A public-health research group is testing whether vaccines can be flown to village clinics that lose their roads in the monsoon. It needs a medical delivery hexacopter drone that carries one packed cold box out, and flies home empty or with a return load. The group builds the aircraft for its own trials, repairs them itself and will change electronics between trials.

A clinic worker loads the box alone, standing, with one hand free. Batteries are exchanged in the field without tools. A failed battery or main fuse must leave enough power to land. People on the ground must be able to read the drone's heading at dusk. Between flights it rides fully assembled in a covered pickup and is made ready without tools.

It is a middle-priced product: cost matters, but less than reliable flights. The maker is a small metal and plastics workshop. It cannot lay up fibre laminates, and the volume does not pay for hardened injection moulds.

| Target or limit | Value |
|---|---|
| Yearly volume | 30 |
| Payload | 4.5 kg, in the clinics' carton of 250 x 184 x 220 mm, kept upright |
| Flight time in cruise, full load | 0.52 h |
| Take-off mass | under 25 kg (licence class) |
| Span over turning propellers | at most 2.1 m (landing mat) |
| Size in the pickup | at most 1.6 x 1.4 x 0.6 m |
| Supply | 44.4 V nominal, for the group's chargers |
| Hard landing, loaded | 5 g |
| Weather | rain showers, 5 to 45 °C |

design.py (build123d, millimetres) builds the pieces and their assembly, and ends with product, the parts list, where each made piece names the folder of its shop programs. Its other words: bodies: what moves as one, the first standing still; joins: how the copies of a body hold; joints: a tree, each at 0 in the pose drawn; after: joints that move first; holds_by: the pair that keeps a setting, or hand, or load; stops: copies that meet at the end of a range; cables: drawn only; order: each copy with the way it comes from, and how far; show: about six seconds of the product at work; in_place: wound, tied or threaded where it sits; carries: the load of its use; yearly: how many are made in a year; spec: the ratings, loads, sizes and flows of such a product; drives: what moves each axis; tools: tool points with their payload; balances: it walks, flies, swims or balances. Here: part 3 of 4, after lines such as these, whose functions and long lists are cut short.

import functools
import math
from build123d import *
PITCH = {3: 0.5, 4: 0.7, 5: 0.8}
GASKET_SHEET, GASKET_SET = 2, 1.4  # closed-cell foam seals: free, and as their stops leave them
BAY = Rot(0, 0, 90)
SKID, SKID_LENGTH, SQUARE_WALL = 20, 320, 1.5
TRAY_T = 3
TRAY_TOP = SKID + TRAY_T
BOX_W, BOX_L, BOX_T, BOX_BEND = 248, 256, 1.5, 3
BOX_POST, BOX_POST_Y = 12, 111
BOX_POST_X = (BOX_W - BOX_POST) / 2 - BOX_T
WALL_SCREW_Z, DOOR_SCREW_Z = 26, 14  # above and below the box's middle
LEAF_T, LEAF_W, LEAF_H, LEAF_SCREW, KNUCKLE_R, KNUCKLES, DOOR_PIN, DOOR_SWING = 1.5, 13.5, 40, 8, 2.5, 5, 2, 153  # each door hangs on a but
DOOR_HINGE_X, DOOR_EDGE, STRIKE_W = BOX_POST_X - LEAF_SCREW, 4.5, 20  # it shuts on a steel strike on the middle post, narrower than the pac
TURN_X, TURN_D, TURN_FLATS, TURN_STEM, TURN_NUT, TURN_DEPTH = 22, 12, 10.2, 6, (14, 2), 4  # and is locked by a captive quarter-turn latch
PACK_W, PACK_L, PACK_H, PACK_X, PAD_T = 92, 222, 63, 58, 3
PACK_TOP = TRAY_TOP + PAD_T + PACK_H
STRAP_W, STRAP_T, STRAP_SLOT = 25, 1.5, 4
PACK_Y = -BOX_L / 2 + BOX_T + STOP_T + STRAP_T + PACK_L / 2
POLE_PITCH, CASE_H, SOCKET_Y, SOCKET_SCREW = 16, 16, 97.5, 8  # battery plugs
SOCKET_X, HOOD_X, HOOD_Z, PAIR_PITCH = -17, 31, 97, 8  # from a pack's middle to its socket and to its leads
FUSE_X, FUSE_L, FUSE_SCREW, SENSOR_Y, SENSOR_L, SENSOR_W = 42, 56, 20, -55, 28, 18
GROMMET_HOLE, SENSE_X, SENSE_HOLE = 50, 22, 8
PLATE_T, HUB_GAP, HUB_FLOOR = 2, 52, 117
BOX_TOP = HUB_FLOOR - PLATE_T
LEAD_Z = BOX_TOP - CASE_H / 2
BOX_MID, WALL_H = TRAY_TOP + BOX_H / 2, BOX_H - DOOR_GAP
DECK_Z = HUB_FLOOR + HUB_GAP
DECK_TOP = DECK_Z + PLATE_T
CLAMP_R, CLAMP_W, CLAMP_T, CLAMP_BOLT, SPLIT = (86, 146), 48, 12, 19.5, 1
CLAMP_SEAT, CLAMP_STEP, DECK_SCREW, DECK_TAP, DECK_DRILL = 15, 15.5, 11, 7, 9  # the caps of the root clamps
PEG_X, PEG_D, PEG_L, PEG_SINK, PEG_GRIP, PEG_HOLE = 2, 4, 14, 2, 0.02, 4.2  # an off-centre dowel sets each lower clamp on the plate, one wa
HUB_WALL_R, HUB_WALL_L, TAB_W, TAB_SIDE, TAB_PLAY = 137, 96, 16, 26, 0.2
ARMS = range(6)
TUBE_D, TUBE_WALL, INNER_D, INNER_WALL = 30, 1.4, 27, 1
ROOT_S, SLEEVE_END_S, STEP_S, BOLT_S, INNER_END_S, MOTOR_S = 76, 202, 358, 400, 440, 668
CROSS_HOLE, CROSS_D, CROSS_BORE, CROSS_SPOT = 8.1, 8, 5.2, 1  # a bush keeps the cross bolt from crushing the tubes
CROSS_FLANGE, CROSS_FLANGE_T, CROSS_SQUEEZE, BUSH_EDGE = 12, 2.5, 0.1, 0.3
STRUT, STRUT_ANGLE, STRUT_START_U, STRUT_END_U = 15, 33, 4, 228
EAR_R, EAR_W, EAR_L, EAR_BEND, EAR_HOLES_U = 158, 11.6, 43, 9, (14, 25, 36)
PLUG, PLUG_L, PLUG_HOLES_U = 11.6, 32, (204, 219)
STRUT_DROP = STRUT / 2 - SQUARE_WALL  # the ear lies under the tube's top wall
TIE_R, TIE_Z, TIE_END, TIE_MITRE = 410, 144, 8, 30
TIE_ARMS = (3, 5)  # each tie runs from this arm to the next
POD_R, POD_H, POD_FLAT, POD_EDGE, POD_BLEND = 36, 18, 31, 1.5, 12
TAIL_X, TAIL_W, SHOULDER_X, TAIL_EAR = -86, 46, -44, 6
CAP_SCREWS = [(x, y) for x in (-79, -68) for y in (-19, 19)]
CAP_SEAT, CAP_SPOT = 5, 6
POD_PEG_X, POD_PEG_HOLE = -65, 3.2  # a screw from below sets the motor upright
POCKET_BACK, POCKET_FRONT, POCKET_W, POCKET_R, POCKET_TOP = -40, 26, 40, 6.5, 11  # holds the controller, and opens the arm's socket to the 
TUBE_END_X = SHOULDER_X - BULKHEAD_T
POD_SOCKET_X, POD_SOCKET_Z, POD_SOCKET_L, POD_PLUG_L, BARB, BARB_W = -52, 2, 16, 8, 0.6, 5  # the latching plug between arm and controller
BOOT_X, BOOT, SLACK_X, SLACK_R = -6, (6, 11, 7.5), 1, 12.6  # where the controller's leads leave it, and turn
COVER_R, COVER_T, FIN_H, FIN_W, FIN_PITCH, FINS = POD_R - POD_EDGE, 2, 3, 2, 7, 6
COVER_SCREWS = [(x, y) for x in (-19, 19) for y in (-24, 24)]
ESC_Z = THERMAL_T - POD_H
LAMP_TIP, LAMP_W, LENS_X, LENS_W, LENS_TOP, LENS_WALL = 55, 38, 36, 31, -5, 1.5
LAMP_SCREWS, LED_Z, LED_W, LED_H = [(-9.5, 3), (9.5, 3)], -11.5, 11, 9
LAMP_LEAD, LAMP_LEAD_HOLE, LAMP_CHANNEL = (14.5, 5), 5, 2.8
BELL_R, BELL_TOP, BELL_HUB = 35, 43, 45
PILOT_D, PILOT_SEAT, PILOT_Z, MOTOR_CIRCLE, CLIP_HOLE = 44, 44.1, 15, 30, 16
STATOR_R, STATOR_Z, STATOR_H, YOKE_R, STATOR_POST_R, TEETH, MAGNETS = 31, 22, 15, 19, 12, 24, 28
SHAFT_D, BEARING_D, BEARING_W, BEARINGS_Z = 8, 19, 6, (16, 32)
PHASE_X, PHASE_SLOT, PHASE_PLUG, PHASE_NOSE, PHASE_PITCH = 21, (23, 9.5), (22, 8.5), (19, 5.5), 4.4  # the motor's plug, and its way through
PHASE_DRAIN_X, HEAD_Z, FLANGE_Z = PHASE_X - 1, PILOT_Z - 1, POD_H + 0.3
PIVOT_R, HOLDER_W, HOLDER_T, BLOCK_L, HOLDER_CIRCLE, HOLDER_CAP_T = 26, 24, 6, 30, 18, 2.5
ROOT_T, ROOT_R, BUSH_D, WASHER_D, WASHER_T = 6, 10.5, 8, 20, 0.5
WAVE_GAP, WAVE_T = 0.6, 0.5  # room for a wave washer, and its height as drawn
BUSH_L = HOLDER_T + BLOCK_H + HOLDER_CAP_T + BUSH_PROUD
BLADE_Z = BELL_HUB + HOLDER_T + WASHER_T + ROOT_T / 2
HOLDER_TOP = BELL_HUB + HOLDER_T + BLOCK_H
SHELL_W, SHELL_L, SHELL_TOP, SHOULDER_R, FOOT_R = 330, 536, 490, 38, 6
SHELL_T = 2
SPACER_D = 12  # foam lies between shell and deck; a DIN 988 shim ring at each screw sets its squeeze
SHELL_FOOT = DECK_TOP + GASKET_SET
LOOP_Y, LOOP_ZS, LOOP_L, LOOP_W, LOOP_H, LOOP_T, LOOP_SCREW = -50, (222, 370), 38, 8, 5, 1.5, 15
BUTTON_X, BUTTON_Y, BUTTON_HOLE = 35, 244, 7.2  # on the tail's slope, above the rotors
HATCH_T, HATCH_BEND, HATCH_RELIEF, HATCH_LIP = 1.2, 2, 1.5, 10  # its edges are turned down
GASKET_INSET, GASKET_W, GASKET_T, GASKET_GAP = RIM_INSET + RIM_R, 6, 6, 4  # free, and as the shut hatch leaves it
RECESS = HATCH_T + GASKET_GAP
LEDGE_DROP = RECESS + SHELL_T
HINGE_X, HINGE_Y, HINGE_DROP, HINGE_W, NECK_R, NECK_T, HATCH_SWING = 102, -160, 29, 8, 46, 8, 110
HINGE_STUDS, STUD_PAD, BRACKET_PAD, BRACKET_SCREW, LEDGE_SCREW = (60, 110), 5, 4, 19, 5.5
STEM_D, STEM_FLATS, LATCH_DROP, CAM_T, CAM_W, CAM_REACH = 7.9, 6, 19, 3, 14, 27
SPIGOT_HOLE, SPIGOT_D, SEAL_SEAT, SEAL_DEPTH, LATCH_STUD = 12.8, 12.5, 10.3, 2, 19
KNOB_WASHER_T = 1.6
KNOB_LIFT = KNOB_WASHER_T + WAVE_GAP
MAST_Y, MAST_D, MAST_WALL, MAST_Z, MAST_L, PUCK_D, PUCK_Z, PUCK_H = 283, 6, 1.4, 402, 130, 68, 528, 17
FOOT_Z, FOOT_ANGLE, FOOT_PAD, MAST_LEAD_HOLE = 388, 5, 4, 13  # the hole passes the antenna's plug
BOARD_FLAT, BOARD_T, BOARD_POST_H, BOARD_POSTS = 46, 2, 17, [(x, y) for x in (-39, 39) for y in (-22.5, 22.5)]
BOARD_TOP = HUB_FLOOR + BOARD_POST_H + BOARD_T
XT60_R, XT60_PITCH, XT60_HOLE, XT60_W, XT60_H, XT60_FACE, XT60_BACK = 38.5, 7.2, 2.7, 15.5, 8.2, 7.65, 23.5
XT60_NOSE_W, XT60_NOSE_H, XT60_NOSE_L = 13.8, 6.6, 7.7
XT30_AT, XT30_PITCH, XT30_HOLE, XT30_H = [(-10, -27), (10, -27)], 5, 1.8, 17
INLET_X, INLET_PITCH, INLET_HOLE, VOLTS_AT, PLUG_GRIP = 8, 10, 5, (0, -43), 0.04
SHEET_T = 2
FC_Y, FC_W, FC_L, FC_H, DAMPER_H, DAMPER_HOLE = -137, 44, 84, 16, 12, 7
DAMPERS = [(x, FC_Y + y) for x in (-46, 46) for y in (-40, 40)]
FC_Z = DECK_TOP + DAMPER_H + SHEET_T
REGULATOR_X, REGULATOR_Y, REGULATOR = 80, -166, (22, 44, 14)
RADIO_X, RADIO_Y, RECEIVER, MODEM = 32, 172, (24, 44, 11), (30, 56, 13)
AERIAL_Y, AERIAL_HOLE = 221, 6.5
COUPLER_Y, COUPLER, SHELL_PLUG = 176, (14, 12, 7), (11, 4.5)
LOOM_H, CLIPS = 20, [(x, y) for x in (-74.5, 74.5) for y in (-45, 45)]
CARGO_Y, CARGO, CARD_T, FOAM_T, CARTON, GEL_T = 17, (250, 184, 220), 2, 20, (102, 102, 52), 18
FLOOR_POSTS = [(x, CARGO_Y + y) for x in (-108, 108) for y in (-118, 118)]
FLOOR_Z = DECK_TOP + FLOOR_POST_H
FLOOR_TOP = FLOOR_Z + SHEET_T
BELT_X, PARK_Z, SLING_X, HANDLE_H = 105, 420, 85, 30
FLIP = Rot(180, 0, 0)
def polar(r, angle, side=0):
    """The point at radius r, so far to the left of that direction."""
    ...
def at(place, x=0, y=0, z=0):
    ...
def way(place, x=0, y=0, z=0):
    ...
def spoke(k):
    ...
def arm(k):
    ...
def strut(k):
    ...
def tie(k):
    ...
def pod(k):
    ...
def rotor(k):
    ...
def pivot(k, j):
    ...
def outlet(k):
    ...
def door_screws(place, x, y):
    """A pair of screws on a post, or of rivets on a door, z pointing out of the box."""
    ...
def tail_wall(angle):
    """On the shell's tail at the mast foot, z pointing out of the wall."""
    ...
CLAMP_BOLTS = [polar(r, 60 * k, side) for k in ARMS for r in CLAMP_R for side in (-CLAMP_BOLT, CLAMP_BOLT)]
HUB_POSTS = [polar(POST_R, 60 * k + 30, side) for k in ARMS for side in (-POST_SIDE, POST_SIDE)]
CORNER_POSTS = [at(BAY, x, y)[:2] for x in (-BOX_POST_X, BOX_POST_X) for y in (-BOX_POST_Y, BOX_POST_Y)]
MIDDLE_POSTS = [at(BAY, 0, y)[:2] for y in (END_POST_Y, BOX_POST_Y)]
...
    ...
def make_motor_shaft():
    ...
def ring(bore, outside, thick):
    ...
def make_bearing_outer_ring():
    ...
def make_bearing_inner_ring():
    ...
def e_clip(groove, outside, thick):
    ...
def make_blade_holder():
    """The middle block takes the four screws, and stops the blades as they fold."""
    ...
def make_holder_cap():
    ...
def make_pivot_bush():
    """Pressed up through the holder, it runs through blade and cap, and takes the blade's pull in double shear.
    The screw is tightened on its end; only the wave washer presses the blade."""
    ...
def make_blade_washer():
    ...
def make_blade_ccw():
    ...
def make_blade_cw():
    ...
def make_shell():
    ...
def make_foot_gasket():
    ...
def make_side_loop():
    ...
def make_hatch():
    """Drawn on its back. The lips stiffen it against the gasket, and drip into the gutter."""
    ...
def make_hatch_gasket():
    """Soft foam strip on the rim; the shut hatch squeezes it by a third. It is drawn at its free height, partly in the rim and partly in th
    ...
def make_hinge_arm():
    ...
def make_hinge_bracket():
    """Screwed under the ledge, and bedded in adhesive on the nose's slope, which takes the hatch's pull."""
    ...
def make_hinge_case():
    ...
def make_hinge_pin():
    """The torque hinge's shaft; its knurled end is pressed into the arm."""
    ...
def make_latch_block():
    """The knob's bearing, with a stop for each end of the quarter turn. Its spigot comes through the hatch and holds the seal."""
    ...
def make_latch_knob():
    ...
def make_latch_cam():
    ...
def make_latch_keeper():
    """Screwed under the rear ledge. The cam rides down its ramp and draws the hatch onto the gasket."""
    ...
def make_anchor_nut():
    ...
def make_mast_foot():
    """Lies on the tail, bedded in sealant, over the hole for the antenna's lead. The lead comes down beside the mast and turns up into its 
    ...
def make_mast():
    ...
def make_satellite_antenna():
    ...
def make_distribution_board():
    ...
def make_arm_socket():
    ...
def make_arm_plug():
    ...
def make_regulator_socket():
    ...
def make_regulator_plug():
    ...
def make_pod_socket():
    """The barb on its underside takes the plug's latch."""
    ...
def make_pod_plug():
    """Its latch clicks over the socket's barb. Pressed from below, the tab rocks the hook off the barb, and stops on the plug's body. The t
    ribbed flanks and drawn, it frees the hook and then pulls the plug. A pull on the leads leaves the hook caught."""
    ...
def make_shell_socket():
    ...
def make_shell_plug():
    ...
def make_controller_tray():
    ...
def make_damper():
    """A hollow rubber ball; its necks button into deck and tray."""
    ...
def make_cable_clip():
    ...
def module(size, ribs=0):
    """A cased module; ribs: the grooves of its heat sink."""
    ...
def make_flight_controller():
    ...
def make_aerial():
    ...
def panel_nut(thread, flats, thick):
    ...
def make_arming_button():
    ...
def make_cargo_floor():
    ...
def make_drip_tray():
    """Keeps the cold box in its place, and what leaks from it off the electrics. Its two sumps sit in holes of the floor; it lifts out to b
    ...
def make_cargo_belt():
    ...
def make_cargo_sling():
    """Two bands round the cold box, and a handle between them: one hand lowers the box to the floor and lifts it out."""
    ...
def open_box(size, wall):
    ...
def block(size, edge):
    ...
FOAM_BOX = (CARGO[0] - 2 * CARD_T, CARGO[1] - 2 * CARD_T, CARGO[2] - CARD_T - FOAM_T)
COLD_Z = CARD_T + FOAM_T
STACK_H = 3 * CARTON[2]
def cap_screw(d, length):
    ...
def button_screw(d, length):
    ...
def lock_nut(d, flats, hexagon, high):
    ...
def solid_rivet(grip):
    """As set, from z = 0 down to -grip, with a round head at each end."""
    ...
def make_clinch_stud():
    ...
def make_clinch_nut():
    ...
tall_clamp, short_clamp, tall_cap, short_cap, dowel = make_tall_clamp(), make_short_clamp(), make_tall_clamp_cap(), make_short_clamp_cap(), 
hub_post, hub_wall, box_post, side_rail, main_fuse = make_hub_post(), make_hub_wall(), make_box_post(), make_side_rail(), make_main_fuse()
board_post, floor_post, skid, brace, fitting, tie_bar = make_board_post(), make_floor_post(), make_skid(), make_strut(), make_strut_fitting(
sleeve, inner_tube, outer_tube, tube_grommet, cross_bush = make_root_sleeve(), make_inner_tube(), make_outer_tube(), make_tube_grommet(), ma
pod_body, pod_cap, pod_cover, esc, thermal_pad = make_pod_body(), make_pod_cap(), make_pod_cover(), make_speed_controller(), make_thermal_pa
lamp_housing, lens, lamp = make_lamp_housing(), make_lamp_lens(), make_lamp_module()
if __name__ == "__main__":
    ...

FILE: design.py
    bulkhead, arm_seal, pod_socket, pod_plug, motor_plug, phase_gasket = make_arm_bulkhead(), make_arm_seal(), make_pod_socket(), make_pod_plug(), make_motor_plug(), make_phase_gasket()
    base, stator, winding, magnets, bell, shaft = make_motor_base(), make_motor_stator(), make_motor_winding(), make_motor_magnet_ring(), make_motor_bell(), make_motor_shaft()
    outer_ring, inner_ring, shaft_clip = make_bearing_outer_ring(), make_bearing_inner_ring(), e_clip(6, 12, 0.7)
    holder, holder_cap, bush, blade_washer, blade_ccw, blade_cw = make_blade_holder(), make_holder_cap(), make_pivot_bush(), make_blade_washer(), make_blade_ccw(), make_blade_cw()
    hinge_arm, hinge_bracket, hinge_case, hinge_pin, anchor = make_hinge_arm(), make_hinge_bracket(), make_hinge_case(), make_hinge_pin(), make_anchor_nut()
    side_loop, belt_park, stud, wave_washer = make_side_loop(), block((2 * STRAP_W, STRAP_W, STRAP_T), 2), make_clinch_stud(), ring(8.4, 16, WAVE_T)
    arm_socket, arm_plug, regulator_socket, regulator_plug = make_arm_socket(), make_arm_plug(), make_regulator_socket(), make_regulator_plug()
    box_wall, door, door_trim, stop, door_stop, leaf_rivet = make_box_wall(), make_box_door(), make_door_trim(), make_battery_stop(), make_door_stop(), solid_rivet(LEAF_T + BOX_T)
    post_leaf, door_leaf, turn_nut, sensor, sensor_grommet = hinge_leaf(1), hinge_leaf(-1), panel_nut(TURN_D, *TURN_NUT), make_current_sensor(), plate_grommet(SENSE_HOLE)
    turn_housing, turn_wing, turn_cam = make_door_latch_housing(), make_door_latch_wing(), make_door_latch_cam()
    battery, pad, strap, battery_socket, battery_plug = make_battery(), make_battery_pad(), make_battery_strap(), make_battery_socket(), make_battery_plug()
    damper, cable_clip, regulator, aerial, aerial_nut = make_damper(), make_cable_clip(), module(REGULATOR, 4), make_aerial(), panel_nut(6.35, 8, 2.5)
    nut_m3, nut_m4, clinch_nut, washer = lock_nut(3, 5.5, 2.4, 4), lock_nut(4, 7, 3.2, 5), make_clinch_nut(), ring(4.3, 9, 0.8)
    spacer, carton, side_gel = ring(6, SPACER_D, GASKET_SET), block(CARTON, 1), block((2 * CARTON[0], GEL_T, STACK_H), 5)
    sides, pair, over, along = (-1, 1), (0, 1), Rot(0, 180, 0), Plane.YZ.location

    assembly = Compound(children=[
        Pos(0, 0, BOX_TOP) * make_lower_plate(),  # Lower plate-1
        Pos(0, 0, DECK_Z) * make_deck(),  # Deck-1
        *[Rot(0, 0, 60 * k + 30) * Pos(HUB_WALL_R - PLATE_T / 2, 0, DECK_Z - (HUB_GAP + TAB_PLAY) / 2) * along * hub_wall for k in ARMS],  # Hub wall
        *[Pos(x, y, HUB_FLOOR) * hub_post for x, y in HUB_POSTS],  # Hub post
        *[place * button_screw(3, 8) for place in [Pos(x, y, BOX_TOP) * FLIP for x, y in HUB_POSTS] + [Pos(x, y, DECK_TOP) for x, y in HUB_POSTS]],  # Hub post screw, thread lock
        *[spoke(k) * Pos(CLAMP_R[1], 0, HUB_FLOOR) * tall_clamp for k in ARMS],  # Tall clamp
        *[spoke(k) * Pos(CLAMP_R[0], 0, HUB_FLOOR) * short_clamp for k in ARMS],  # Short clamp
        *[Pos(x, y, HUB_FLOOR - PEG_SINK) * dowel for x, y in PEGS],  # Clamp dowel
        *[Pos(x, y, BOX_TOP) * FLIP * button_screw(4, 10) for x, y in CLAMP_BOLTS],  # Clamp screw, thread lock
        *[spoke(k) * Pos(CLAMP_R[0], 0, DECK_Z) * over * tall_cap for k in ARMS],  # Tall clamp cap
        *[spoke(k) * Pos(CLAMP_R[1], 0, DECK_Z) * over * short_cap for k in ARMS],  # Short clamp cap
        *[spoke(k) * Pos(r, side * CLAMP_BOLT, HUB_FLOOR + z + CLAMP_SEAT) * cap_screw(4, 25) for k in ARMS for r, z in zip(CLAMP_R, (SHORT, TALL)) for side in sides],  # Clamp bolt, thread lock
        *[Pos(x, y, DECK_TOP) * button_screw(3, 8) for x, y in DECK_SCREWS],  # Deck screw, thread lock
        Pos(0, 0, BOX_TOP) * plate_grommet(GROMMET_HOLE),  # Hub grommet-1
        *[Pos(x, y, BOX_TOP) * sensor_grommet for x, y in SENSE_AT],  # Sensor grommet
        Pos(0, 0, DECK_Z) * edging(deck_opening, PLATE_T),  # Deck trim-1

        *[arm(k) * Pos(ROOT_S, 0, 0) * sleeve for k in ARMS],  # Root sleeve
        *[arm(k) * Pos(ROOT_S, 0, 0) * inner_tube for k in ARMS],  # Inner tube
        *[arm(k) * Pos(STEP_S, 0, 0) * outer_tube for k in ARMS],  # Outer tube
        *[arm(k) * end * tube_grommet for k in ARMS for end in (Pos(ROOT_S, 0, 0), Pos(INNER_END_S, 0, 0) * over)],  # Tube grommet
        *[pod(k) * Pos(TUBE_END_X, 0, 0) * along * bulkhead for k in ARMS],  # Arm bulkhead
        *[pod(k) * Pos(SHOULDER_X - GASKET_SET, 0, 0) * along * arm_seal for k in ARMS],  # Arm seal
        *[pod(k) * Pos(POD_SOCKET_X, 0, POD_SOCKET_Z) * along * pod_socket for k in ARMS],  # Pod socket
        *[pod(k) * Pos(POD_SOCKET_X + POD_SOCKET_L, 0, POD_SOCKET_Z) * along * pod_plug for k in ARMS],  # Pod plug
        *[arm(k) * Pos(BOLT_S, 0, TUBE_D / 2) * cross_bush for k in ARMS],  # Cross bush
        *[arm(k) * Pos(BOLT_S, 0, TUBE_D / 2 + CROSS_FLANGE_T) * button_screw(5, 40) for k in ARMS],  # Cross bolt, thread lock

        *[pod(k) * pod_body for k in ARMS],  # Pod body
        *[pod(k) * pod_cap for k in ARMS],  # Pod cap
        *[pod(k) * Pos(x, y, CAP_SEAT) * cap_screw(3, 12) for k in ARMS for x, y in CAP_SCREWS],  # Cap screw, thread lock
        *[pod(k) * Pos(POD_PEG_X, 0, -POD_H) * FLIP * button_screw(3, 6) for k in ARMS],  # Pod peg screw, thread lock
        *[pod(k) * Pos(0, 0, -POD_H) * pod_cover for k in ARMS],  # Pod cover
        *[pod(k) * Pos(x, y, -POD_H - COVER_T) * FLIP * button_screw(3, 8) for k in ARMS for x, y in COVER_SCREWS],  # Cover screw, thread lock
        *[pod(k) * Pos(0, 0, -POD_H) * thermal_pad for k in ARMS],  # Thermal pad
        *[pod(k) * Pos(0, 0, ESC_Z) * esc for k in ARMS],  # Speed controller
        *[pod(k) * lamp_housing for k in ARMS],  # Lamp housing
        *[pod(k) * Pos(LENS_X, y, z) * Rot(0, 90, 0) * button_screw(3, 10) for k in ARMS for y, z in LAMP_SCREWS],  # Lamp screw, thread lock
        *[pod(k) * Pos(POD_FLAT, 0, LED_Z) * along * lamp for k in ARMS],  # Navigation lamp
        *[pod(k) * lens for k in ARMS[:4]],  # White lens
        *[pod(k) * lens for k in ARMS[4:]],  # Red lens

        *[pod(k) * base for k in ARMS],  # Motor base
        *[pod(k) * stator for k in ARMS],  # Motor stator
        *[pod(k) * winding for k in ARMS],  # Motor winding
        *[pod(k) * motor_plug for k in ARMS],  # Motor plug
        *[pod(k) * Pos(0, 0, HEAD_Z - GASKET_SHEET) * phase_gasket for k in ARMS],  # Phase gasket
        *[pod(k) * Pos(0, 0, z) * outer_ring for k in ARMS for z in BEARINGS_Z],  # Motor bearing outer ring
        *[rotor(k) * Pos(0, 0, z) * inner_ring for k in ARMS for z in BEARINGS_Z],  # Motor bearing inner ring
        *[rotor(k) * shaft for k in ARMS],  # Motor shaft
        *[rotor(k) * Pos(0, 0, BEARINGS_Z[0] - 0.7) * shaft_clip for k in ARMS],  # Motor shaft clip
        *[rotor(k) * magnets for k in ARMS],  # Motor rotor
        *[rotor(k) * bell for k in ARMS],  # Motor bell
        *[pod(k) * Pos(x, y, POCKET_TOP) * FLIP * cap_screw(4, 10) for k in ARMS for x, y in MOTOR_SCREWS],  # Motor screw, thread lock

        *[rotor(k) * Pos(0, 0, BELL_HUB) * holder for k in ARMS],  # Blade holder
        *[rotor(k) * Pos(0, 0, HOLDER_TOP) * holder_cap for k in ARMS],  # Holder cap
        *[rotor(k) * Pos(x, y, HOLDER_TOP + HOLDER_CAP_T) * cap_screw(3, 20) for k in ARMS for x, y in HOLDER_SCREWS],  # Holder screw, thread lock
        *[pivot(k, j) * Pos(0, 0, BELL_HUB - BLADE_Z) * FLIP * bush for k in ARMS for j in pair],  # Pivot bush
        *[pivot(k, j) * Pos(0, 0, z) * blade_washer for k in ARMS for z in (-ROOT_T / 2 - WASHER_T, ROOT_T / 2) for j in pair],  # Friction washer
        *[pivot(k, j) * Pos(0, 0, ROOT_T / 2 + WASHER_T + (WAVE_GAP - WAVE_T) / 2) * wave_washer for k in ARMS for j in pair],  # Pivot wave washer
        *[pivot(k, j) * Pos(0, 0, BELL_HUB - BLADE_Z + BUSH_L) * button_screw(5, 10) for k in ARMS for j in pair],  # Pivot screw, thread lock
        *[pivot(k, j) * blade_ccw for k in ARMS[0::2] for j in pair],  # Propeller blade CCW
        *[pivot(k, j) * blade_cw for k in ARMS[1::2] for j in pair],  # Propeller blade CW

        Pos(0, 0, SKID) * make_battery_tray(),  # Battery tray-1
        *[strut(k) * Pos(u, 0, -TRAY_T) * FLIP * clinch_nut for k in ARMS for u in EAR_HOLES_U],  # Clinch nut
        *[Pos(0, side * BOX_POST_X, SKID / 2) * skid for side in sides],  # Skid
        *[Pos(x, y, SKID - SQUARE_WALL) * FLIP * cap_screw(4, 12) for x, y in CORNER_POSTS],  # Skid screw, thread lock
        *[strut(k) * Pos(0, 0, -STRUT_DROP) * brace for k in ARMS],  # Strut
        *[strut(k) * Pos(u, 0, SQUARE_WALL) * button_screw(3, 8) for k in ARMS for u in EAR_HOLES_U],  # Ear screw, thread lock
        *[arm(k) * Pos(BOLT_S, 0, 0) * fitting for k in ARMS],  # Strut fitting
        *[strut(k) * Pos(u, -STRUT / 2, -STRUT_DROP) * Rot(90, 0, 0) * button_screw(4, 10) for k in ARMS for u in PLUG_HOLES_U],  # Fitting screw, thread lock
        *[tie(k) * tie_bar for k in TIE_ARMS],  # Tie
        *[tie(k) * Pos(side * TIE_R / 2, 0, STRUT / 2 - SQUARE_WALL) * FLIP * cap_screw(4, 10) for k in TIE_ARMS for side in sides],  # Tie screw, thread lock
        *[Pos(x, y, BOX_MID) * BAY * box_post for x, y in BOX_POSTS],  # Box post
        *[place * button_screw(4, 10) for place in [Pos(x, y, HUB_FLOOR) for x, y in BOX_POSTS] + [Pos(x, y, SKID) * FLIP for x, y in MIDDLE_POSTS]],  # Box post screw, thread lock
        *[BAY * Pos(0, 0, BOX_MID) * Rot(0, turn, 0) * box_wall for turn in (180, 0)],  # Box wall
        *[BAY * Pos(side * BOX_W / 2, y * BOX_POST_Y, BOX_MID + z * WALL_SCREW_Z) * Rot(0, 90 * side, 0) * button_screw(4, 10) for side in sides for y in sides for z in sides],  # Wall screw, thread lock
        *[place * button_screw(4, 10) for place in door_screws(CLOSED_END, 0, 0)],  # Wall screw, thread lock
        *[place * door for place in DOORS],  # Box door
        *[place * door_trim for place in DOORS],  # Door trim
        *[place * door_stop for place in DOOR_STOPS],  # Door stop
        *[place * post_leaf for place in DOOR_HINGES],  # Door hinge post leaf
        *[place * door_leaf for place in DOOR_HINGES],  # Door hinge door leaf
        *[place * button_screw(4, 10) for side in DOOR_SIDES for place in door_screws(side, BOX_POST_X, LEAF_T)],  # Hinge screw, thread lock
        *[place * leaf_rivet for side in DOOR_SIDES for place in door_screws(side, DOOR_HINGE_X - LEAF_SCREW, LEAF_T + BOX_T)],  # Leaf rivet
        DOORWAY * Rot(-90, 0, 0) * make_door_strike(),  # Door strike-1
        *[place * button_screw(4, 10) for place in door_screws(DOORWAY, 0, LEAF_T)],  # Strike screw, thread lock
        *[place * turn_housing for place in DOOR_LATCHES],  # Door latch housing
        *[place * Pos(0, 0, -BOX_T - TURN_NUT[1]) * turn_nut for place in DOOR_LATCHES],  # Door latch nut
        *[place * turn_wing for place in DOOR_LATCHES],  # Door latch wing
        *[place * turn_cam for place in DOOR_LATCHES],  # Door latch cam
        *[BAY * Pos(side * PACK_X, PACK_Y, TRAY_TOP) * pad for side in sides],  # Battery pad
        *[BAY * Pos(side * PACK_X, BOX_T - BOX_L / 2, PACK_TOP - PACK_H / 2) * Rot(-90, 0, 0) * stop for side in sides],  # Battery stop
        BAY * Pos(0, 0, TRAY_TOP) * make_middle_rail(),  # Middle rail-1
        *[BAY * Rot(0, 0, turn) * Pos(0, 0, TRAY_TOP) * side_rail for turn in (180, 0)],  # Side rail
        *[BAY * Pos(side * PACK_X, PACK_Y, TRAY_TOP + PAD_T) * battery for side in sides],  # Battery
        *[BAY * Pos(side * PACK_X, PACK_Y, (SKID + PACK_TOP) / 2) * Rot(-90, 0, 90) * strap for side in sides],  # Battery strap
        *[place * battery_socket for place in SOCKETS],  # Battery socket
        *[place * battery_plug for place in SOCKETS],  # Battery plug
        *[place * main_fuse for place in FUSES],  # Main fuse
        *[Pos(x, y, HUB_FLOOR) * button_screw(3, 8) for x, y in SOCKET_SCREWS],  # Socket screw, thread lock
        *[place * sensor for place in SENSORS],  # Current sensor

        Pos(0, 0, BOARD_TOP - BOARD_T) * make_distribution_board(),  # Distribution board-1
        *[Pos(x, y, HUB_FLOOR) * board_post for x, y in BOARD_POSTS],  # Board post
        *[place * button_screw(3, 8) for place in [Pos(x, y, BOX_TOP) * FLIP for x, y in BOARD_POSTS] + [Pos(x, y, BOARD_TOP) for x, y in BOARD_POSTS]],  # Board screw, thread lock
        *[outlet(k) * arm_socket for k in ARMS],  # Arm socket
        *[outlet(k) * arm_plug for k in ARMS],  # Arm plug
        *[Pos(x, y, BOARD_TOP) * regulator_socket for x, y in XT30_AT],  # Regulator socket
        *[Pos(x, y, BOARD_TOP) * regulator_plug for x, y in XT30_AT],  # Regulator plug
        *[Pos(x, y, DECK_TOP) * damper for x, y in DAMPERS],  # Damper
        *[Pos(x, y, DECK_TOP) * cable_clip for x, y in CLIPS],  # Cable clip
        Pos(0, FC_Y, FC_Z - SHEET_T) * make_controller_tray(),  # Controller tray-1
        Pos(0, FC_Y, FC_Z) * make_flight_controller(),  # Flight controller-1
        *[Pos(side * REGULATOR_X, REGULATOR_Y, DECK_TOP) * regulator for side in sides],  # Regulator
        Pos(-RADIO_X, RADIO_Y, DECK_TOP) * module(RECEIVER),  # Receiver-1
        Pos(RADIO_X, RADIO_Y, DECK_TOP) * module(MODEM, 6),  # Telemetry radio-1
        *[Pos(side * RADIO_X, AERIAL_Y, DECK_Z) * aerial for side in sides],  # Aerial
        *[Pos(side * RADIO_X, AERIAL_Y, DECK_TOP) * aerial_nut for side in sides],  # Aerial nut
        Pos(0, COUPLER_Y, DECK_TOP) * make_shell_socket(),  # Shell socket-1
        Pos(0, COUPLER_Y, DECK_TOP) * make_shell_plug(),  # Shell plug-1

        *[Pos(x, y, DECK_TOP) * floor_post for x, y in FLOOR_POSTS],  # Floor post
        *[place * button_screw(3, 8) for place in [Pos(x, y, DECK_Z) * FLIP for x, y in FLOOR_POSTS] + [Pos(x, y, FLOOR_TOP) for x, y in FLOOR_POSTS]],  # Floor screw, thread lock
        FLOOR * Pos(0, 0, -SHEET_T) * make_cargo_floor(),  # Cargo floor-1
        FLOOR * make_drip_tray(),  # Drip tray-1
        FLOOR * make_cargo_belt(),  # Cargo belt-1
        HOLD * make_cargo_sling(),  # Cargo sling-1
        HOLD * open_box(CARGO, CARD_T),  # Cardboard outer-1
        HOLD * Pos(0, 0, CARD_T) * open_box(FOAM_BOX, FOAM_T),  # Cold box-1
        HOLD * Pos(0, 0, CARGO[2] - FOAM_T) * block((*FOAM_BOX[:2], FOAM_T), 2),  # Cold box lid-1
        *[HOLD * Pos(side * (CARTON[0] + 0.5) / 2, 0, COLD_Z + layer * CARTON[2]) * carton for layer in range(3) for side in sides],  # Vial carton
        *[HOLD * Pos(0, side * (CARTON[1] + GEL_T + 1) / 2, COLD_Z) * side_gel for side in sides],  # Side gel pack
        HOLD * Pos(-30, 0, COLD_Z + STACK_H) * block((140, CARTON[1], GEL_T), 5),  # Top gel pack-1
        HOLD * Pos(72, 0, COLD_Z + STACK_H) * block((48, 90, GEL_T), 4),  # Data logger-1

        Pos() * make_shell(),  # Shell-1
        Pos(0, 0, DECK_TOP) * make_foot_gasket(),  # Foot gasket-1
        *[Pos(x, y, DECK_TOP) * spacer for x, y in ANCHORS],  # Foot spacer
        *[Pos(x, y, SHELL_FOOT + SHELL_T) * anchor for x, y in ANCHORS],  # Anchor nut
        *[Pos(x, y, DECK_Z) * FLIP * button_screw(4, 16) for x, y in ANCHORS],  # Shell screw
        *[place * side_loop for place in LOOPS],  # Side loop
        *[place * Pos(0, 0, LOOP_T) * button_screw(3, 10) for place in LOOP_SCREWS],  # Loop screw
        *[place * Pos(0, 0, -SHELL_T) * FLIP * nut_m3 for place in LOOP_SCREWS],  # Loop nut
        *[Pos(side * (SHELL_W / 2 - SHELL_T), CARGO_Y, PARK_Z) * Rot(0, -90 * side, 0) * belt_park for side in sides],  # Belt park
        BUTTON * Pos(0, 0, -SHELL_T) * make_arming_button(),  # Arming button-1
        BUTTON * panel_nut(7, 10, 2),  # Button nut-1
        Pos(0, 0, SHELL_TOP - HATCH_T / 2 - GASKET_T) * make_hatch_gasket(),  # Hatch gasket-1
        HATCH * make_hatch(),  # Hatch-1
        *[Pos(x, y, SHELL_TOP) * FLIP * stud for x, y in HATCH_STUDS],  # Hatch stud
        *[Pos(x, y, SHELL_TOP - HATCH_T - STUD_PAD) * FLIP * nut_m3 for x, y in HATCH_STUDS],  # Hatch nut
        *[place * along * Pos(0, 0, -HINGE_W / 2) * hinge_arm for place in HINGES],  # Hinge arm
        *[place * hinge_bracket for place in BRACKETS],  # Hinge bracket
        *[place * hinge_case for place in INSERTS],  # Torque hinge case
        *[place * hinge_pin for place in INSERTS],  # Torque hinge shaft
        LATCH * Pos(0, KEEPER_Y, 0) * make_latch_keeper(),  # Latch keeper-1
        *[Pos(x, y, SHELL_TOP - RECESS) * button_screw(3, 12) for x, y in LEDGE_SCREWS],  # Ledge screw
        *[Pos(x, y, SHELL_TOP - LEDGE_DROP - BRACKET_PAD) * FLIP * nut_m3 for x, y in LEDGE_SCREWS],  # Ledge nut
        LATCH * make_latch_block(),  # Latch block-1
        LATCH * Pos(0, 0, -SEAL_DEPTH / 2) * Torus(4.5, 0.75),  # Knob seal-1
        LATCH * ring(8.4, 16, KNOB_WASHER_T),  # Knob washer-1
        LATCH * Pos(0, 0, KNOB_LIFT - (WAVE_GAP + WAVE_T) / 2) * wave_washer,  # Wave washer-1
        LATCH * Pos(0, 0, KNOB_LIFT) * make_latch_knob(),  # Latch knob-1
        LATCH * Pos(0, 0, -LATCH_DROP - CAM_T) * make_latch_cam(),  # Latch cam-1
        *[place * washer for place in [LATCH * Pos(0, 0, -LATCH_DROP - CAM_T) * FLIP] + [tail_wall(side * FOOT_ANGLE) * Pos(0, 0, -SHELL_T - 0.06) * FLIP for side in sides]],  # Washer
        LATCH * Pos(0, 0, -LATCH_DROP - CAM_T - 0.8) * FLIP * button_screw(4, 10),  # Cam screw, thread lock-1
        Pos(0, MAST_Y, FOOT_Z) * make_mast_foot(),  # Mast foot-1
        *[tail_wall(side * FOOT_ANGLE) * Pos(0, 0, FOOT_PAD) * button_screw(4, 16) for side in sides],  # Foot screw
        *[tail_wall(side * FOOT_ANGLE) * Pos(0, 0, -SHELL_T - 0.86) * FLIP * nut_m4 for side in sides],  # Foot nut
        Pos(0, MAST_Y, MAST_Z) * Rot(0, -90, 0) * make_mast(),  # Mast-1
        Pos(0, MAST_Y, PUCK_Z) * make_satellite_antenna(),  # Satellite antenna-1
    ])


# The product

BLACK, BARE, RED = "black anodised", "aluminium", "red anodised"
AL, SHEET_AL, STAINLESS, FREE_STAINLESS = "aluminium 6061-T6", "aluminium 5052-H32", "stainless steel 304", "stainless steel 303"
HARD_AL, ACETAL, FOAM = "aluminium 7075-T6", "acetal (POM)", "foam"
MOTOR = "brushless outrunner motor 6215, 180 rpm/V, 48 V 2500 W, sensorless"
TORQUE_HINGE = "torque hinge insert 0.5 N m, hexagon case 8 x 12, knurled shaft 4"
BUTT_HINGE = "stainless butt hinge 40 x 27 x 1.5 with a staked pin, holes 4.5 in one leaf and 3.2 in the other"
QUARTER_TURN = "captive quarter-turn cam latch with wing, M12 x 1 body, grip 3, sprung, with a detent at both ends"
HANDS = ("CCW", "CW")


def made(folder, material=AL, finish=BLACK):
    return {"folder": folder, "material": material, "finish": finish}


def standard(name):
    return {"bought": name, "material": STAINLESS, "finish": "stainless steel"}


def unit(name, material, finish, grams, **more):
    return {"bought": name, "material": material, "finish": finish, "grams": grams, **more}


def threads(d, places, z0, z1, male=False):
    return [{"male": male, "d": d, "pitch": PITCH[d], "from": [x, y, z0], "to": [x, y, z1]} for x, y in places]


def case_inserts(x):
    return threads(3, [(-x, 0), (x, 0)], CASE_H / 2, CASE_H / 2 - 7)


def one(piece, k):
    return f"{piece}-{k + 1}"


def some(piece, count, k=0):
    """The k-th run of so many copies."""
    return [one(piece, k * count + i) for i in range(count)]


def blade(k, j):
    return one(f"Propeller blade {HANDS[k % 2]}", k // 2 * 2 + j)


def lens_of(k):
    return one("White lens", k) if k < 4 else one("Red lens", k - 4)


def motor_fixed(k):
    return [one("Motor base", k), one("Motor stator", k), one("Motor winding", k), *some("Motor bearing outer ring", 2, k)]


def motor_turning(k):
    return [one("Motor rotor", k), one("Motor bell", k), one("Motor shaft", k), one("Motor shaft clip", k), *some("Motor bearing inner ring", 2, k)]


def put(copies, direction=(0, 0, 1), travel=60, place=Pos()):
    return {"put": [copies] if isinstance(copies, str) else copies, "from": way(place, *direction), "travel": travel}


def put_by(copies, *moves):
    return {"put": [copies] if isinstance(copies, str) else copies, "path": moves}


ABOVE, BELOW, OUTWARD, INWARD = (0, 0, 1), (0, 0, -1), (1, 0, 0), (-1, 0, 0)
OUT_OF_SHELL = (0, 0, -360)


def group(name, first, *steps):
    return {"group": name, "steps": [{"put": [first] if isinstance(first, str) else first}, *steps]}


def from_inside(copies, place, travel=60):
    """Comes up through the shell's open foot, and then moves along z to the wall."""
    return put_by(copies, [travel * v for v in way(place, z=-1)], OUT_OF_SHELL)


def clamp_steps(k):
    return [step for name, clamp in (("tall", k), ("short", len(ARMS) + k)) for step in (
        group(f"{name} clamp {k + 1}", one(f"{name.title()} clamp", k), put(one("Clamp dowel", clamp), BELOW, 20)), put(f"@{name} clamp {k + 1}"))] + [put(some("Clamp screw, thread lock", 4, k), BELOW, 20)]


def arm_steps(k):
    """The tubes are bonded and bushed first; the socket's leads are drawn in from the outer end, and its bulkhead is bonded there. The pod is clamped on while it is open below:
    its plug is latched in sight, with the controller hanging on its looped leads, and then the cover goes on. Each arm is clamped before the next is laid in."""
    p = pod(k)
    return [group(f"motor {k + 1}", motor_fixed(k) + motor_turning(k), put(one("Motor plug", k), BELOW, 20, p), put(one("Phase gasket", k), BELOW, 20, p)),
            group(f"controller {k + 1}", one("Pod cover", k), put(one("Thermal pad", k), ABOVE, 20, p), put(one("Speed controller", k), ABOVE, 30, p)),
            group(f"pod {k + 1}", one("Pod body", k), put(f"@motor {k + 1}", ABOVE, 40, p), put(some("Motor screw, thread lock", 4, k), BELOW, 50, p),
                  put(one("Navigation lamp", k), OUTWARD, 20, p), put(one("Lamp housing", k), OUTWARD, 30, p), put(some("Lamp screw, thread lock", 2, k), OUTWARD, 40, p), put(lens_of(k), OUTWARD, 40, p)),
            group(f"bung {k + 1}", one("Arm bulkhead", k), put(one("Pod socket", k), OUTWARD, 20, p), put(one("Arm seal", k), OUTWARD, 20, p)),
            group(f"arm {k + 1}", one("Inner tube", k), put(one("Root sleeve", k), INWARD, 140, p), put(one("Tube grommet", 2 * k), INWARD, 20, p), put(one("Tube grommet", 2 * k + 1), OUTWARD, 20, p),
                  put(one("Outer tube", k), OUTWARD, 100, p), put(one("Cross bush", k), ABOVE, 40, p), put(f"@bung {k + 1}", OUTWARD, 50, p),
                  put(f"@pod {k + 1}", OUTWARD, 60, p), put(one("Pod cap", k), ABOVE, 60, p), put(some("Cap screw, thread lock", 4, k), ABOVE, 60, p), put(one("Pod peg screw, thread lock", k), BELOW, 20, p),
                  put_by(one("Pod plug", k), [(XT60_NOSE_L + 1) * v for v in way(p, x=1)], [40 * v for v in way(p, z=-1)]),
                  put(f"@controller {k + 1}", BELOW, 40, p), put(some("Cover screw, thread lock", 4, k), BELOW, 20, p)),
            put(f"@arm {k + 1}", ABOVE, 80), put([one("Tall clamp cap", k), one("Short clamp cap", k)]), put(some("Clamp bolt, thread lock", 4, k)),
            put_by(one("Arm plug", k), at(spoke(k), XT60_NOSE_L + 1), (0, 0, 60))]


def strut_steps(k):
    p = strut(k)
    return [put(one("Strut", k), OUTWARD, 60, p), put(some("Ear screw, thread lock", 3, k), ABOVE, 30, p),
            put(one("Strut fitting", k), OUTWARD, 50, p), put(some("Fitting screw, thread lock", 2, k), (0, -1, 0), 30, p)]

def door_steps(i):
    """The door is built aside, and slid in with its cam behind the strike."""
    p = DOOR_SIDES[i]
    return [group(f"door {i + 1}", one("Box door", i), put(one("Door trim", i), ABOVE, 30), put([one("Door hinge post leaf", i), one("Door hinge door leaf", i)], AHEAD, 20, p),
                  put(some("Leaf rivet", 2, i), ASTERN, 20, p), put([one("Door latch housing", i), one("Door latch wing", i)], ASTERN, 20, p),
                  put(one("Door latch nut", i), AHEAD, 20, p), put(one("Door latch cam", i), AHEAD, 20, p), put(one("Door stop", i), AHEAD, 20, p)),
            put_by(f"@door {i + 1}", [5 * v for v in way(p, x=1)], [150 * v for v in way(p, y=1)]), put(some("Hinge screw, thread lock", 2, i), ASTERN, 30, p)]


def propeller_steps(k):
    p = pod(k)
    return [group(f"propeller {k + 1}", one("Blade holder", k), put(some("Pivot bush", 2, k), BELOW, 25, p), put(some("Friction washer", 2, 2 * k), ABOVE, 20, p), put([blade(k, 0), blade(k, 1)], ABOVE, 40, p),
                  put(some("Friction washer", 2, 2 * k + 1), ABOVE, 20, p), put(some("Pivot wave washer", 2, k), ABOVE, 20, p), put(one("Holder cap", k), ABOVE, 20, p),
                  put(some("Pivot screw, thread lock", 2, k), ABOVE, 30, p)),
            put(f"@propeller {k + 1}", ABOVE, 60, p), put(some("Holder screw, thread lock", 4, k), ABOVE, 40, p)]


def lead(d, finish, *points):
    return {"d": d, "finish": f"{finish} rubber", "through": [["frame", p, direction] for p, direction in points]}


def on(place, point, direction):
    return at(place, *point), way(place, *direction)


AHEAD, ASTERN = (0, -1, 0), (0, 1, 0)
FC_PORT_Z, FC_BACK, LOOM_Z = FC_Z + FC_H / 2, FC_Y + FC_L / 2, DECK_TOP + LOOM_H
SIGNAL_PORTS = (15, 9, -9, -15, -3, 3)  # x of each arm's lead at the flight controller


def arm_leads(k):
    p, a, plug_back = pod(k), arm(k), POD_SOCKET_X + POD_SOCKET_L + POD_PLUG_L

    def service_loop(side, y, z):
        """From the plug, round a lobe of the pod and into the controller's boot: 85 long, so that the cover hangs clear of the fingers."""
        near, far = side * 2.5, side * (2.5 + 2 * SLACK_R)
        return [on(p, (plug_back, y, z), OUTWARD), on(p, ((plug_back + SLACK_X) / 2, (y + far) / 2, z), (0.2, side, 0)), on(p, (SLACK_X, far, z), OUTWARD),
                on(p, (SLACK_X + SLACK_R, (near + far) / 2, z), (0, -side, 0)), on(p, (SLACK_X, near, z), INWARD), on(p, (BOOT_X, near, z), INWARD)]

    leads, signal_z = [], POD_SOCKET_Z + 2.8
    for side, colour in ((1, "red"), (-1, "black")):
        pole, past_bush = side * XT60_PITCH / 2, side * (CROSS_D / 2 + 2.4)
        leads.append(lead(4.2, colour, on(outlet(k), (XT60_BACK, pole, XT60_H / 2), OUTWARD), on(a, (ROOT_S + 20, pole, 0), OUTWARD),
                          on(a, (BOLT_S - 20, past_bush, -1), OUTWARD), on(a, (BOLT_S + 20, past_bush, -1), OUTWARD), on(p, (POD_SOCKET_X, pole, POD_SOCKET_Z), OUTWARD)))
        leads.append(lead(4.2, colour, *service_loop(side, pole, POD_SOCKET_Z)))
    rise = polar(56, 60 * k)
    leads.append(lead(2.4, "white", on(p, (plug_back, 0, signal_z), OUTWARD), *service_loop(1, 0, POD_SOCKET_Z + 3.4)[1:]))
    leads.append(lead(2.4, "white", on(p, (POD_SOCKET_X, 0, signal_z), INWARD), on(a, (BOLT_S + 20, 5.5, 5), INWARD), on(a, (BOLT_S - 20, 5.5, 5), INWARD), on(a, (ROOT_S - 6, 0, 6), INWARD),
                      ((*rise, DECK_Z - 8), ABOVE), ((*rise, DECK_TOP + 4), ABOVE), ((rise[0] * 0.9, rise[1] - 16, LOOM_Z), (-rise[0] / 150, -1, 0)), ((SIGNAL_PORTS[k], FC_BACK, FC_PORT_Z), AHEAD)))
    leads += [lead(4.2, "black", on(p, (YOKE_R + 2.5, n * PHASE_PITCH, FLANGE_Z), ABOVE), on(p, (YOKE_R + 2.5, n * PHASE_PITCH, STATOR_Z - 2.2), ABOVE)) for n in (-1, 0, 1)]
    # The lamp's flat twin lead lies in a long loop under the roof, so that the cover can be let down
    (y, z), wall, high, channel = LAMP_LEAD, POCKET_W / 2 - 2, POCKET_TOP - 2, POD_FLAT + 1.5
    leads.append(lead(1, "black", on(p, (BOOT_X - BOOT[0], 0, z), INWARD), on(p, (-23, 0, high), INWARD), on(p, (-32, wall / 2, high), ASTERN), on(p, (-23, wall, high), OUTWARD), on(p, (12, wall, high), OUTWARD),
                      on(p, (POCKET_FRONT - 3, y, z + 0.5), OUTWARD), on(p, (channel - 3.5, y, z + 0.5), OUTWARD), on(p, (channel, y, z - 3), BELOW), on(p, (channel, y, LED_Z + 3), BELOW),
                      on(p, (channel, y - 3, LED_Z), AHEAD), on(p, (channel, LED_W / 2, LED_Z), AHEAD)))
    return leads


def battery_leads():
    """8 AWG silicone wire. Each pack's leads turn outside its door; behind its socket the plus lead runs through its own fuse and its own sensor, and both poles rise to the board.
    A status lead from the pack's protection board goes by the plug's signal contacts to that sensor, whose lead takes both to the flight controller."""
    def in_bay(d, colour, *points):
        return lead(d, colour, *[on(BAY, (*point, LEAD_Z)[:3], direction) for point, direction in points])

    def heavy(colour, *points):
        return in_bay(6, colour, *points)

    def to_inlet(side, end, direction):
        return ((lane * side, end * (INLET_X + 19)), direction), ((lane * side, end * INLET_X, LEAD_Z + 19), ABOVE), ((lane * side, end * INLET_X, BOARD_TOP - BOARD_T), ABOVE)

    def from_pack(start, end, z):
        return ((start, PACK_Y + PACK_L / 2, z), ASTERN), ((start, back, z), ASTERN), (((start + end) / 2, back + (start - end) / 2, (z + LEAD_Z) / 2), INWARD), ((end, back), AHEAD)

    lane = INLET_PITCH / 2
    leads, back, front, behind, turn, low = [], SOCKET_Y + 32, SOCKET_Y - 10, SENSOR_Y - SENSOR_L / 2, (FUSE_X - lane) / 2, FC_PORT_Z - 4
    for side, (x, y) in zip((-1, 1), SENSE_AT):
        hood, socket = side * PACK_X + HOOD_X, side * PACK_X + SOCKET_X
        leads += [heavy(colour, *from_pack(hood + pole * PAIR_PITCH / 2, socket - pole * POLE_PITCH / 2, HOOD_Z)) for pole, colour in ((1, "red"), (-1, "black"))]
        plus, minus, fuse = socket - POLE_PITCH / 2, socket + POLE_PITCH / 2, side * FUSE_X
        midway = (front + FUSE_L / 2) / 2  # the minus lead passes over the plus lead here
        leads += [heavy("red", ((plus, front), AHEAD), (((plus + fuse) / 2, midway, LEAD_Z - 3.5), ((fuse - plus) / 20, -1, 0)), ((fuse, FUSE_L / 2), AHEAD)),
                  heavy("red", ((fuse, -FUSE_L / 2), AHEAD), ((fuse, behind + SENSOR_L), AHEAD)),
                  heavy("red", ((fuse, behind), AHEAD), ((fuse - side * turn, behind - turn), (-side, 0, 0)), ((lane * side, behind), ASTERN), *to_inlet(side, -1, ASTERN)),
                  heavy("black", ((minus, front), AHEAD), (((minus + lane * side) / 2, midway, LEAD_Z + 3.5), (-side * abs(minus) / 14, -1, 0)), *to_inlet(side, 1, AHEAD))]
        outer, inner, beside, z = fuse + side * SENSOR_W / 2, fuse - side * SENSOR_W / 2, fuse + side * (SENSOR_W / 2 + 12), LEAD_Z - 4
        leads += [in_bay(2.4, "white", *from_pack(hood, socket, HOOD_Z + 2.5)),
                  in_bay(2.4, "white", ((socket, front, z), AHEAD), ((socket, front - 20, LEAD_Z - 11), AHEAD), ((beside, FUSE_L / 2, LEAD_Z - 11), AHEAD), ((beside, SENSOR_Y + 12, z), AHEAD), ((outer, SENSOR_Y, z), (-side, 0, 0))),
                  lead(2.4, "white", on(BAY, (inner, SENSOR_Y, z), (-side, 0, 0)), ((x, y, LEAD_Z + 5), ABOVE), ((x, y, DECK_TOP + 4), ABOVE), ((x - 12, y - 10, low), (-0.6, -1, 0)), ((9 - 3 * side, FC_BACK, low), AHEAD))]
    volts = lead(2.4, "white", ((*VOLTS_AT, BOARD_TOP + 4), ABOVE), ((*VOLTS_AT, DECK_TOP + 4), ABOVE), ((VOLTS_AT[0], VOLTS_AT[1] - 14, low), AHEAD), ((0, FC_BACK, low), AHEAD))
    return [*leads, volts]


def avionics_leads():
    def to_controller(side, x, y):
        return [((side * x, FC_BACK + 25, LOOM_Z), AHEAD), ((side * x, y + 16, LOOM_Z), AHEAD), ((side * (x - 16), y, FC_PORT_Z), (-side, 0, 0)), ((side * FC_W / 2, y, FC_PORT_Z), (-side, 0, 0))]

    leads = []
    for side, (x, y) in zip((-1, 1), XT30_AT):
        back = REGULATOR_Y + REGULATOR[1] / 2
        leads.append(lead(3.5, "red", ((x, y, BOARD_TOP + XT30_H), ABOVE), ((x, y, DECK_Z - 4), ABOVE), ((x + side * 12, y - 6, DECK_TOP + 10), (side, -0.5, 0)),
                          ((side * REGULATOR_X, FC_BACK, DECK_TOP + 10), AHEAD), ((side * REGULATOR_X, back, DECK_TOP + 8), AHEAD)))
        leads.append(lead(3, "red", ((side * (REGULATOR_X - REGULATOR[0] / 2), REGULATOR_Y + 12, DECK_TOP + 8), (-side, 0, 0)), ((side * (FC_W / 2 + 10), REGULATOR_Y + 12, FC_PORT_Z), (-side, 0, 0)),
                          ((side * FC_W / 2, REGULATOR_Y + 12, FC_PORT_Z), (-side, 0, 0))))
    for side, size in ((-1, RECEIVER), (1, MODEM)):
        x, z = side * RADIO_X, DECK_TOP + 7
        leads.append(lead(2.4, "black", ((x, RADIO_Y - size[1] / 2, z), AHEAD), ((x, 115, LOOM_Z - 4), AHEAD), ((side * 70, 50, LOOM_Z), AHEAD), *to_controller(side, 70, FC_Y + 24)))
        leads.append(lead(1.8, "black", ((x, RADIO_Y + size[1] / 2, z), ASTERN), ((x, AERIAL_Y - 15, z + 6), ABOVE), ((x, AERIAL_Y - 7.5, z + 13), ASTERN), ((x, AERIAL_Y, z + 5.5), BELOW), ((x, AERIAL_Y, DECK_Z + 9), BELOW)))
    # The shell's own leads end in one plug, which is reached through the hatch
    tail, z, front, back = SHELL_L / 2, DECK_TOP + COUPLER[2] / 2, COUPLER_Y - COUPLER[1] / 2, COUPLER_Y + COUPLER[1] / 2 + 5

    def to_plug(x):
        return ((x, tail - 20, FLOOR_Z + 40), BELOW), ((x, back + 12, z), AHEAD), ((x, back, z), AHEAD)

    for x in (-2, 2):
        leads.append(lead(1.4, "black", on(BUTTON, (x, 0, -SHELL_T - 16.5), BELOW), ((BUTTON_X + x, BUTTON_Y - 22, FOOT_Z + 30), BELOW), *to_plug(3 + x / 2)))
    beside, drip = MAST_Y + 9.5, 8.5
    leads.append(lead(2.8, "black", ((0, beside, PUCK_Z), BELOW), ((0, MAST_Y + 4.5, PUCK_Z - 25), BELOW), ((0, MAST_Y + 4.5, MAST_Z + 40), BELOW), ((0, beside, MAST_Z + 15), BELOW), ((0, beside, FOOT_Z - drip), BELOW),
                      ((0, beside - drip, FOOT_Z - 2 * drip), AHEAD), ((0, beside - 2 * drip, FOOT_Z - drip), ABOVE), ((0, beside - 3 * drip, FOOT_Z), AHEAD), ((0, tail - 20, FOOT_Z - 19), BELOW), *to_plug(-2)))
    for side, d in ((-1, 2.8), (1, 2.4)):
        leads.append(lead(d, "black", ((side * 3, front, z), AHEAD), ((side * 3, 140, z + 6), AHEAD), ((side * 45, 110, LOOM_Z + 5), (side, -0.6, 0)), ((side * 78, 55, LOOM_Z), AHEAD), *to_controller(side, 78, FC_Y + 14)))
    return leads


product = {
    "name": "Medical delivery hexacopter drone",
    "yearly": 30,
    "pieces": {
        "Lower plate": made("lower_plate"), "Deck": made("deck"), "Hub wall": made("hub_wall"), "Hub post": made("hub_post", finish=RED),
        "Tall clamp": made("tall_clamp"), "Short clamp": made("short_clamp"), "Tall clamp cap": made("tall_clamp_cap"), "Short clamp cap": made("short_clamp_cap"),
        "Root sleeve": made("root_sleeve"), "Inner tube": made("inner_tube"), "Outer tube": made("outer_tube"), "Cross bush": made("cross_bush", HARD_AL, BARE),
        "Pod body": made("pod_body"), "Pod cap": made("pod_cap"), "Pod cover": made("pod_cover"),
        "Arm bulkhead": made("arm_bulkhead", "PA12", "black plastic"), "Arm seal": made("arm_seal", FOAM, "black rubber"), "Phase gasket": made("phase_gasket", FOAM, "black rubber"),
        "Lamp housing": made("lamp_housing", "PA12", "black plastic"), "White lens": made("lamp_lens", "PC", "#e8e6e0 plastic"), "Red lens": made("lamp_lens", "PC", "#e0503c plastic"),
        "Blade holder": made("blade_holder"), "Holder cap": made("holder_cap"),
        "Pivot bush": made("pivot_bush", FREE_STAINLESS, "stainless steel"), "Friction washer": made("friction_washer", ACETAL, "black plastic"),
        "Battery tray": made("battery_tray"), "Box wall": made("box_wall", SHEET_AL), "Box door": made("box_door", SHEET_AL), "Box post": made("box_post"),
        "Door strike": made("door_strike", STAINLESS, "stainless steel"),
        "Skid": made("skid", finish=BARE), "Strut": made("strut", finish=BARE), "Strut fitting": made("strut_fitting", finish=BARE), "Tie": made("tie", finish=BARE),
        "Battery pad": made("battery_pad", FOAM, "dark grey plastic"), "Battery stop": made("battery_stop", FOAM, "dark grey plastic"), "Door stop": made("door_stop", FOAM, "dark grey plastic"),
        "Middle rail": made("middle_rail", FOAM, "dark grey plastic"), "Side rail": made("side_rail", FOAM, "dark grey plastic"),
        "Foot gasket": made("foot_gasket", FOAM, "black rubber"),
        "Distribution board": made("distribution_board", "FR4", "green"), "Board post": made("board_post", finish=RED), "Controller tray": made("controller_tray"),
        "Cargo floor": made("cargo_floor"), "Floor post": made("floor_post", finish=RED), "Drip tray": made("drip_tray", "PP", "white plastic"),
        "Shell": made("shell", "PA6", "#2a2b2e plastic"), "Hatch": made("hatch", SHEET_AL, "#2a2b2e paint"),
        "Hinge arm": made("hinge_arm"), "Hinge bracket": made("hinge_bracket", "PA12", "black plastic"),
        "Latch knob": made("latch_knob"), "Latch cam": made("latch_cam", STAINLESS, "stainless steel"),
        "Latch block": made("latch_block", "PA12", "black plastic"), "Latch keeper": made("latch_keeper", "PA12", "black plastic"),
        "Mast": made("mast", HARD_AL, RED), "Mast foot": made("mast_foot", "PA12", "black plastic"),

        "Motor base": unit(MOTOR, "aluminium", BLACK, 35, threads=threads(4, MOTOR_SCREWS, PILOT_Z, STATOR_Z)),
        "Motor stator": unit(MOTOR, "steel", "blackened steel", 130), "Motor winding": unit(MOTOR, "copper", "copper", 65),
        "Motor rotor": unit(MOTOR, "steel", "blackened steel", 75), "Motor bell": unit(MOTOR, "aluminium", BLACK, 30, threads=threads(3, HOLDER_SCREWS, BELL_HUB, BELL_HUB - 6)),
        "Motor shaft": unit(MOTOR, "steel", "steel", 14), "Motor shaft clip": unit(MOTOR, "steel", "blackened steel", 0.4),
        "Motor bearing outer ring": unit(MOTOR, "steel", "steel", 5), "Motor bearing inner ring": unit(MOTOR, "steel", "steel", 2),
        **{f"Propeller blade {hand}": unit(f"folding propeller blade 23 x 8.8 in, {hand}, carbon-filled nylon", "PA6-GF30", "#34363a plastic", 38) for hand in HANDS},
        "Motor plug": unit("keyed three-pole hooded motor plug with 4 mm contacts, 80 A, flanged, overmoulded on the leads", "PA6", "black plastic", 9),
        "Speed controller": unit("ESC 80 A 12S, field-oriented, potted, with motor socket and 12 V lamp output", "aluminium", "black plastic", 75),
        "Thermal pad": unit("adhesive thermal pad 47 x 34 x 0.5", "silicone", "grey rubber", 2),
        "Navigation lamp": unit("LED lamp module 12 V 1 W on an aluminium base", "aluminium", "white plastic", 1),
        "Battery": unit("semi-solid lithium-polymer battery pack 12S 44.4 V 16 Ah, 110 A lasting, 175 A for 10 s, with thermistor and a protection board that reports by CAN", "PVC", "#24407a plastic", 2500),
        "Battery socket": unit("keyed anti-spark socket, two 8 mm poles and four signal contacts, panel mount, 110 A lasting, 180 A peak", "PA6", "black plastic", 24, threads=case_inserts(SOCKET_SCREW)),
        "Main fuse": unit("bolt-down MIDI fuse 125 A 58 V in a covered holder", "PA6", "black plastic", 45, threads=case_inserts(FUSE_SCREW)),
        "Battery plug": unit("keyed anti-spark plug, two 8 mm poles and four signal contacts, 110 A lasting, 180 A peak", "PA6", "black plastic", 20),
        "Battery strap": unit("hook-and-loop strap 25 mm with buckle", "fabric", "black fabric", 14, flexible=True),
        "Current sensor": unit("in-line Hall current sensor 200 A, 5 V, with covered bolt terminals and a CAN port for its pack", "PBT-GF30", "blue plastic", 18, threads=case_inserts(SOCKET_SCREW)),
        "Pod socket": unit("latching socket of XT60 size, 60 A, with signal contacts", "PA6", "yellow plastic", 4),
        "Pod plug": unit("latching plug of XT60 size with a press-to-release tab, 60 A, with signal contacts", "PA6", "yellow plastic", 4.5),
        "Shell socket": unit("latching 8-way socket, wire to wire", "PA6", "black plastic", 1.5), "Shell plug": unit("latching 8-way plug, wire to wire", "PA6", "black plastic", 1),
        "Arm socket": unit("XT60PW-F board socket", "PA6", "yellow plastic", 4), "Arm plug": unit("XT60 plug", "PA6", "yellow plastic", 4),
        "Regulator socket": unit("XT30UPB-F board socket", "PA6", "yellow plastic", 1), "Regulator plug": unit("XT30 plug", "PA6", "yellow plastic", 1),
        "Regulator": unit("potted step-down regulator module, 60 V in, 5.2 V 5 A out", "aluminium", BLACK, 28),
        "Flight controller": unit("flight controller with IMU, barometer, a voltage input, two CAN power ports, safety co-processor and 8 PWM outputs, 5 V 2.5 W", "aluminium", "grey plastic", 70),
        "Receiver": unit("radio control receiver 2.4 GHz, 5 V", "ABS", "black plastic", 14), "Telemetry radio": unit("telemetry radio 868 MHz 1 W, 5 V", "aluminium", "aluminium", 24),
        "Aerial": unit("whip aerial with SMA bulkhead", "TPE", "black rubber", 10, threads=[{"male": True, "d": 6.35, "pitch": 0.706, "from": [0, 0, 0], "to": [0, 0, 9]}]),
        "Aerial nut": unit("SMA nut 1/4-36", "brass", "brass", 0.5, threads=[{"male": False, "d": 6.35, "pitch": 0.706, "from": [0, 0, 0], "to": [0, 0, 2.5]}]),
        "Arming button": unit("sealed momentary push button, M7 bush, 24 V 0.5 A", "PA6", "red plastic", 3, threads=[{"male": True, "d": 7, "pitch": 0.75, "from": [0, 0, 0], "to": [0, 0, 7]}]),
        "Button nut": unit("panel nut M7 x 0.75", "brass", "chrome", 0.6, threads=[{"male": False, "d": 7, "pitch": 0.75, "from": [0, 0, 0], "to": [0, 0, 2]}]),
        "Satellite antenna": unit("GNSS receiver with compass, 5 V", "ASA", "black plastic", 48),
        "Damper": unit("hollow damping ball 14 x 12 for 7 mm holes, Shore A 30", "silicone", "black rubber", 1), "Cable clip": unit("self-adhesive wire saddle", "PA6", "white plastic", 1.2),
        "Deck trim": unit("rubber edge channel for 2 mm sheet", "rubber EPDM", "black rubber", 5), "Door trim": unit("rubber edge channel for 1.5 mm sheet", "rubber EPDM", "black rubber", 1.2),
        "Hub grommet": unit("open grommet for a 50 mm hole", "rubber EPDM", "black rubber", 3), "Tube grommet": unit("push-in grommet for a 25 mm bore", "rubber EPDM", "black rubber", 1),
        "Sensor grommet": unit("open grommet for an 8 mm hole", "rubber EPDM", "black rubber", 0.4), "Knob seal": {"bought": "ORING 7.5x1.5", "material": "rubber EPDM", "finish": "black rubber"},
        "Hatch gasket": unit("self-adhesive extra-soft EPDM foam strip 6 x 6, 5 kPa when squeezed by a third", "foam", "black rubber", 4),
        "Torque hinge case": unit(TORQUE_HINGE, "zinc", "zinc steel", 3.5), "Torque hinge shaft": unit(TORQUE_HINGE, STAINLESS, "stainless steel", 1.9),
        "Side loop": unit("strap loop 38 x 8 with two holes", STAINLESS, "stainless steel", 3.8),
        "Anchor nut": unit("bond-on anchor nut M4, self-locking", STAINLESS, "stainless steel", 3, threads=threads(4, [(0, 0)], 0, 6)),
        "Door hinge post leaf": unit(BUTT_HINGE, STAINLESS, "stainless steel", 8.5), "Door hinge door leaf": unit(BUTT_HINGE, STAINLESS, "stainless steel", 7),
        "Door latch housing": unit(QUARTER_TURN, STAINLESS, "stainless steel", 5.5, threads=[{"male": True, "d": TURN_D, "pitch": 1, "from": [0, 0, 0], "to": [0, 0, -TURN_DEPTH]}]),
        "Door latch nut": unit("panel nut M12 x 1 with a locking patch", STAINLESS, "stainless steel", 0.9, threads=[{"male": False, "d": TURN_D, "pitch": 1, "from": [0, 0, 0], "to": [0, 0, TURN_NUT[1]]}]),
        "Door latch wing": unit(QUARTER_TURN, STAINLESS, "blackened steel", 7.5), "Door latch cam": unit(QUARTER_TURN, STAINLESS, "stainless steel", 2.7),
        "Cargo belt": unit("webbing belt 25 mm with cam buckle and loop-tape ends", "fabric", "black fabric", 45, flexible=True), "Belt park": unit("self-adhesive hook tape 25 x 50", "PA6", "black fabric", 0.7),
        "Cargo sling": unit("parcel carrying sling, webbing 25 mm, two bands and a handle, 20 kg", "fabric", "#d8642a fabric", 55, flexible=True),
        "Cardboard outer": unit("corrugated carton 250 x 184 x 220", "card", "#b58c5a paint", 190, prop=True),
        "Cold box": unit("polystyrene foam box", "foam", "white plastic", 100, prop=True), "Cold box lid": unit("polystyrene foam lid", "foam", "white plastic", 20, prop=True),
        "Vial carton": unit("carton of 16 vials of 10 ml", "card", "white paint", 420, prop=True),
        "Side gel pack": unit("cooling gel pack 600 g", "HDPE", "#6fa8dc plastic", 600, prop=True), "Top gel pack": unit("cooling gel pack 270 g", "HDPE", "#6fa8dc plastic", 270, prop=True),
        "Data logger": unit("temperature data logger, self-contained", "ABS", "#e0a020 plastic", 90, prop=True),
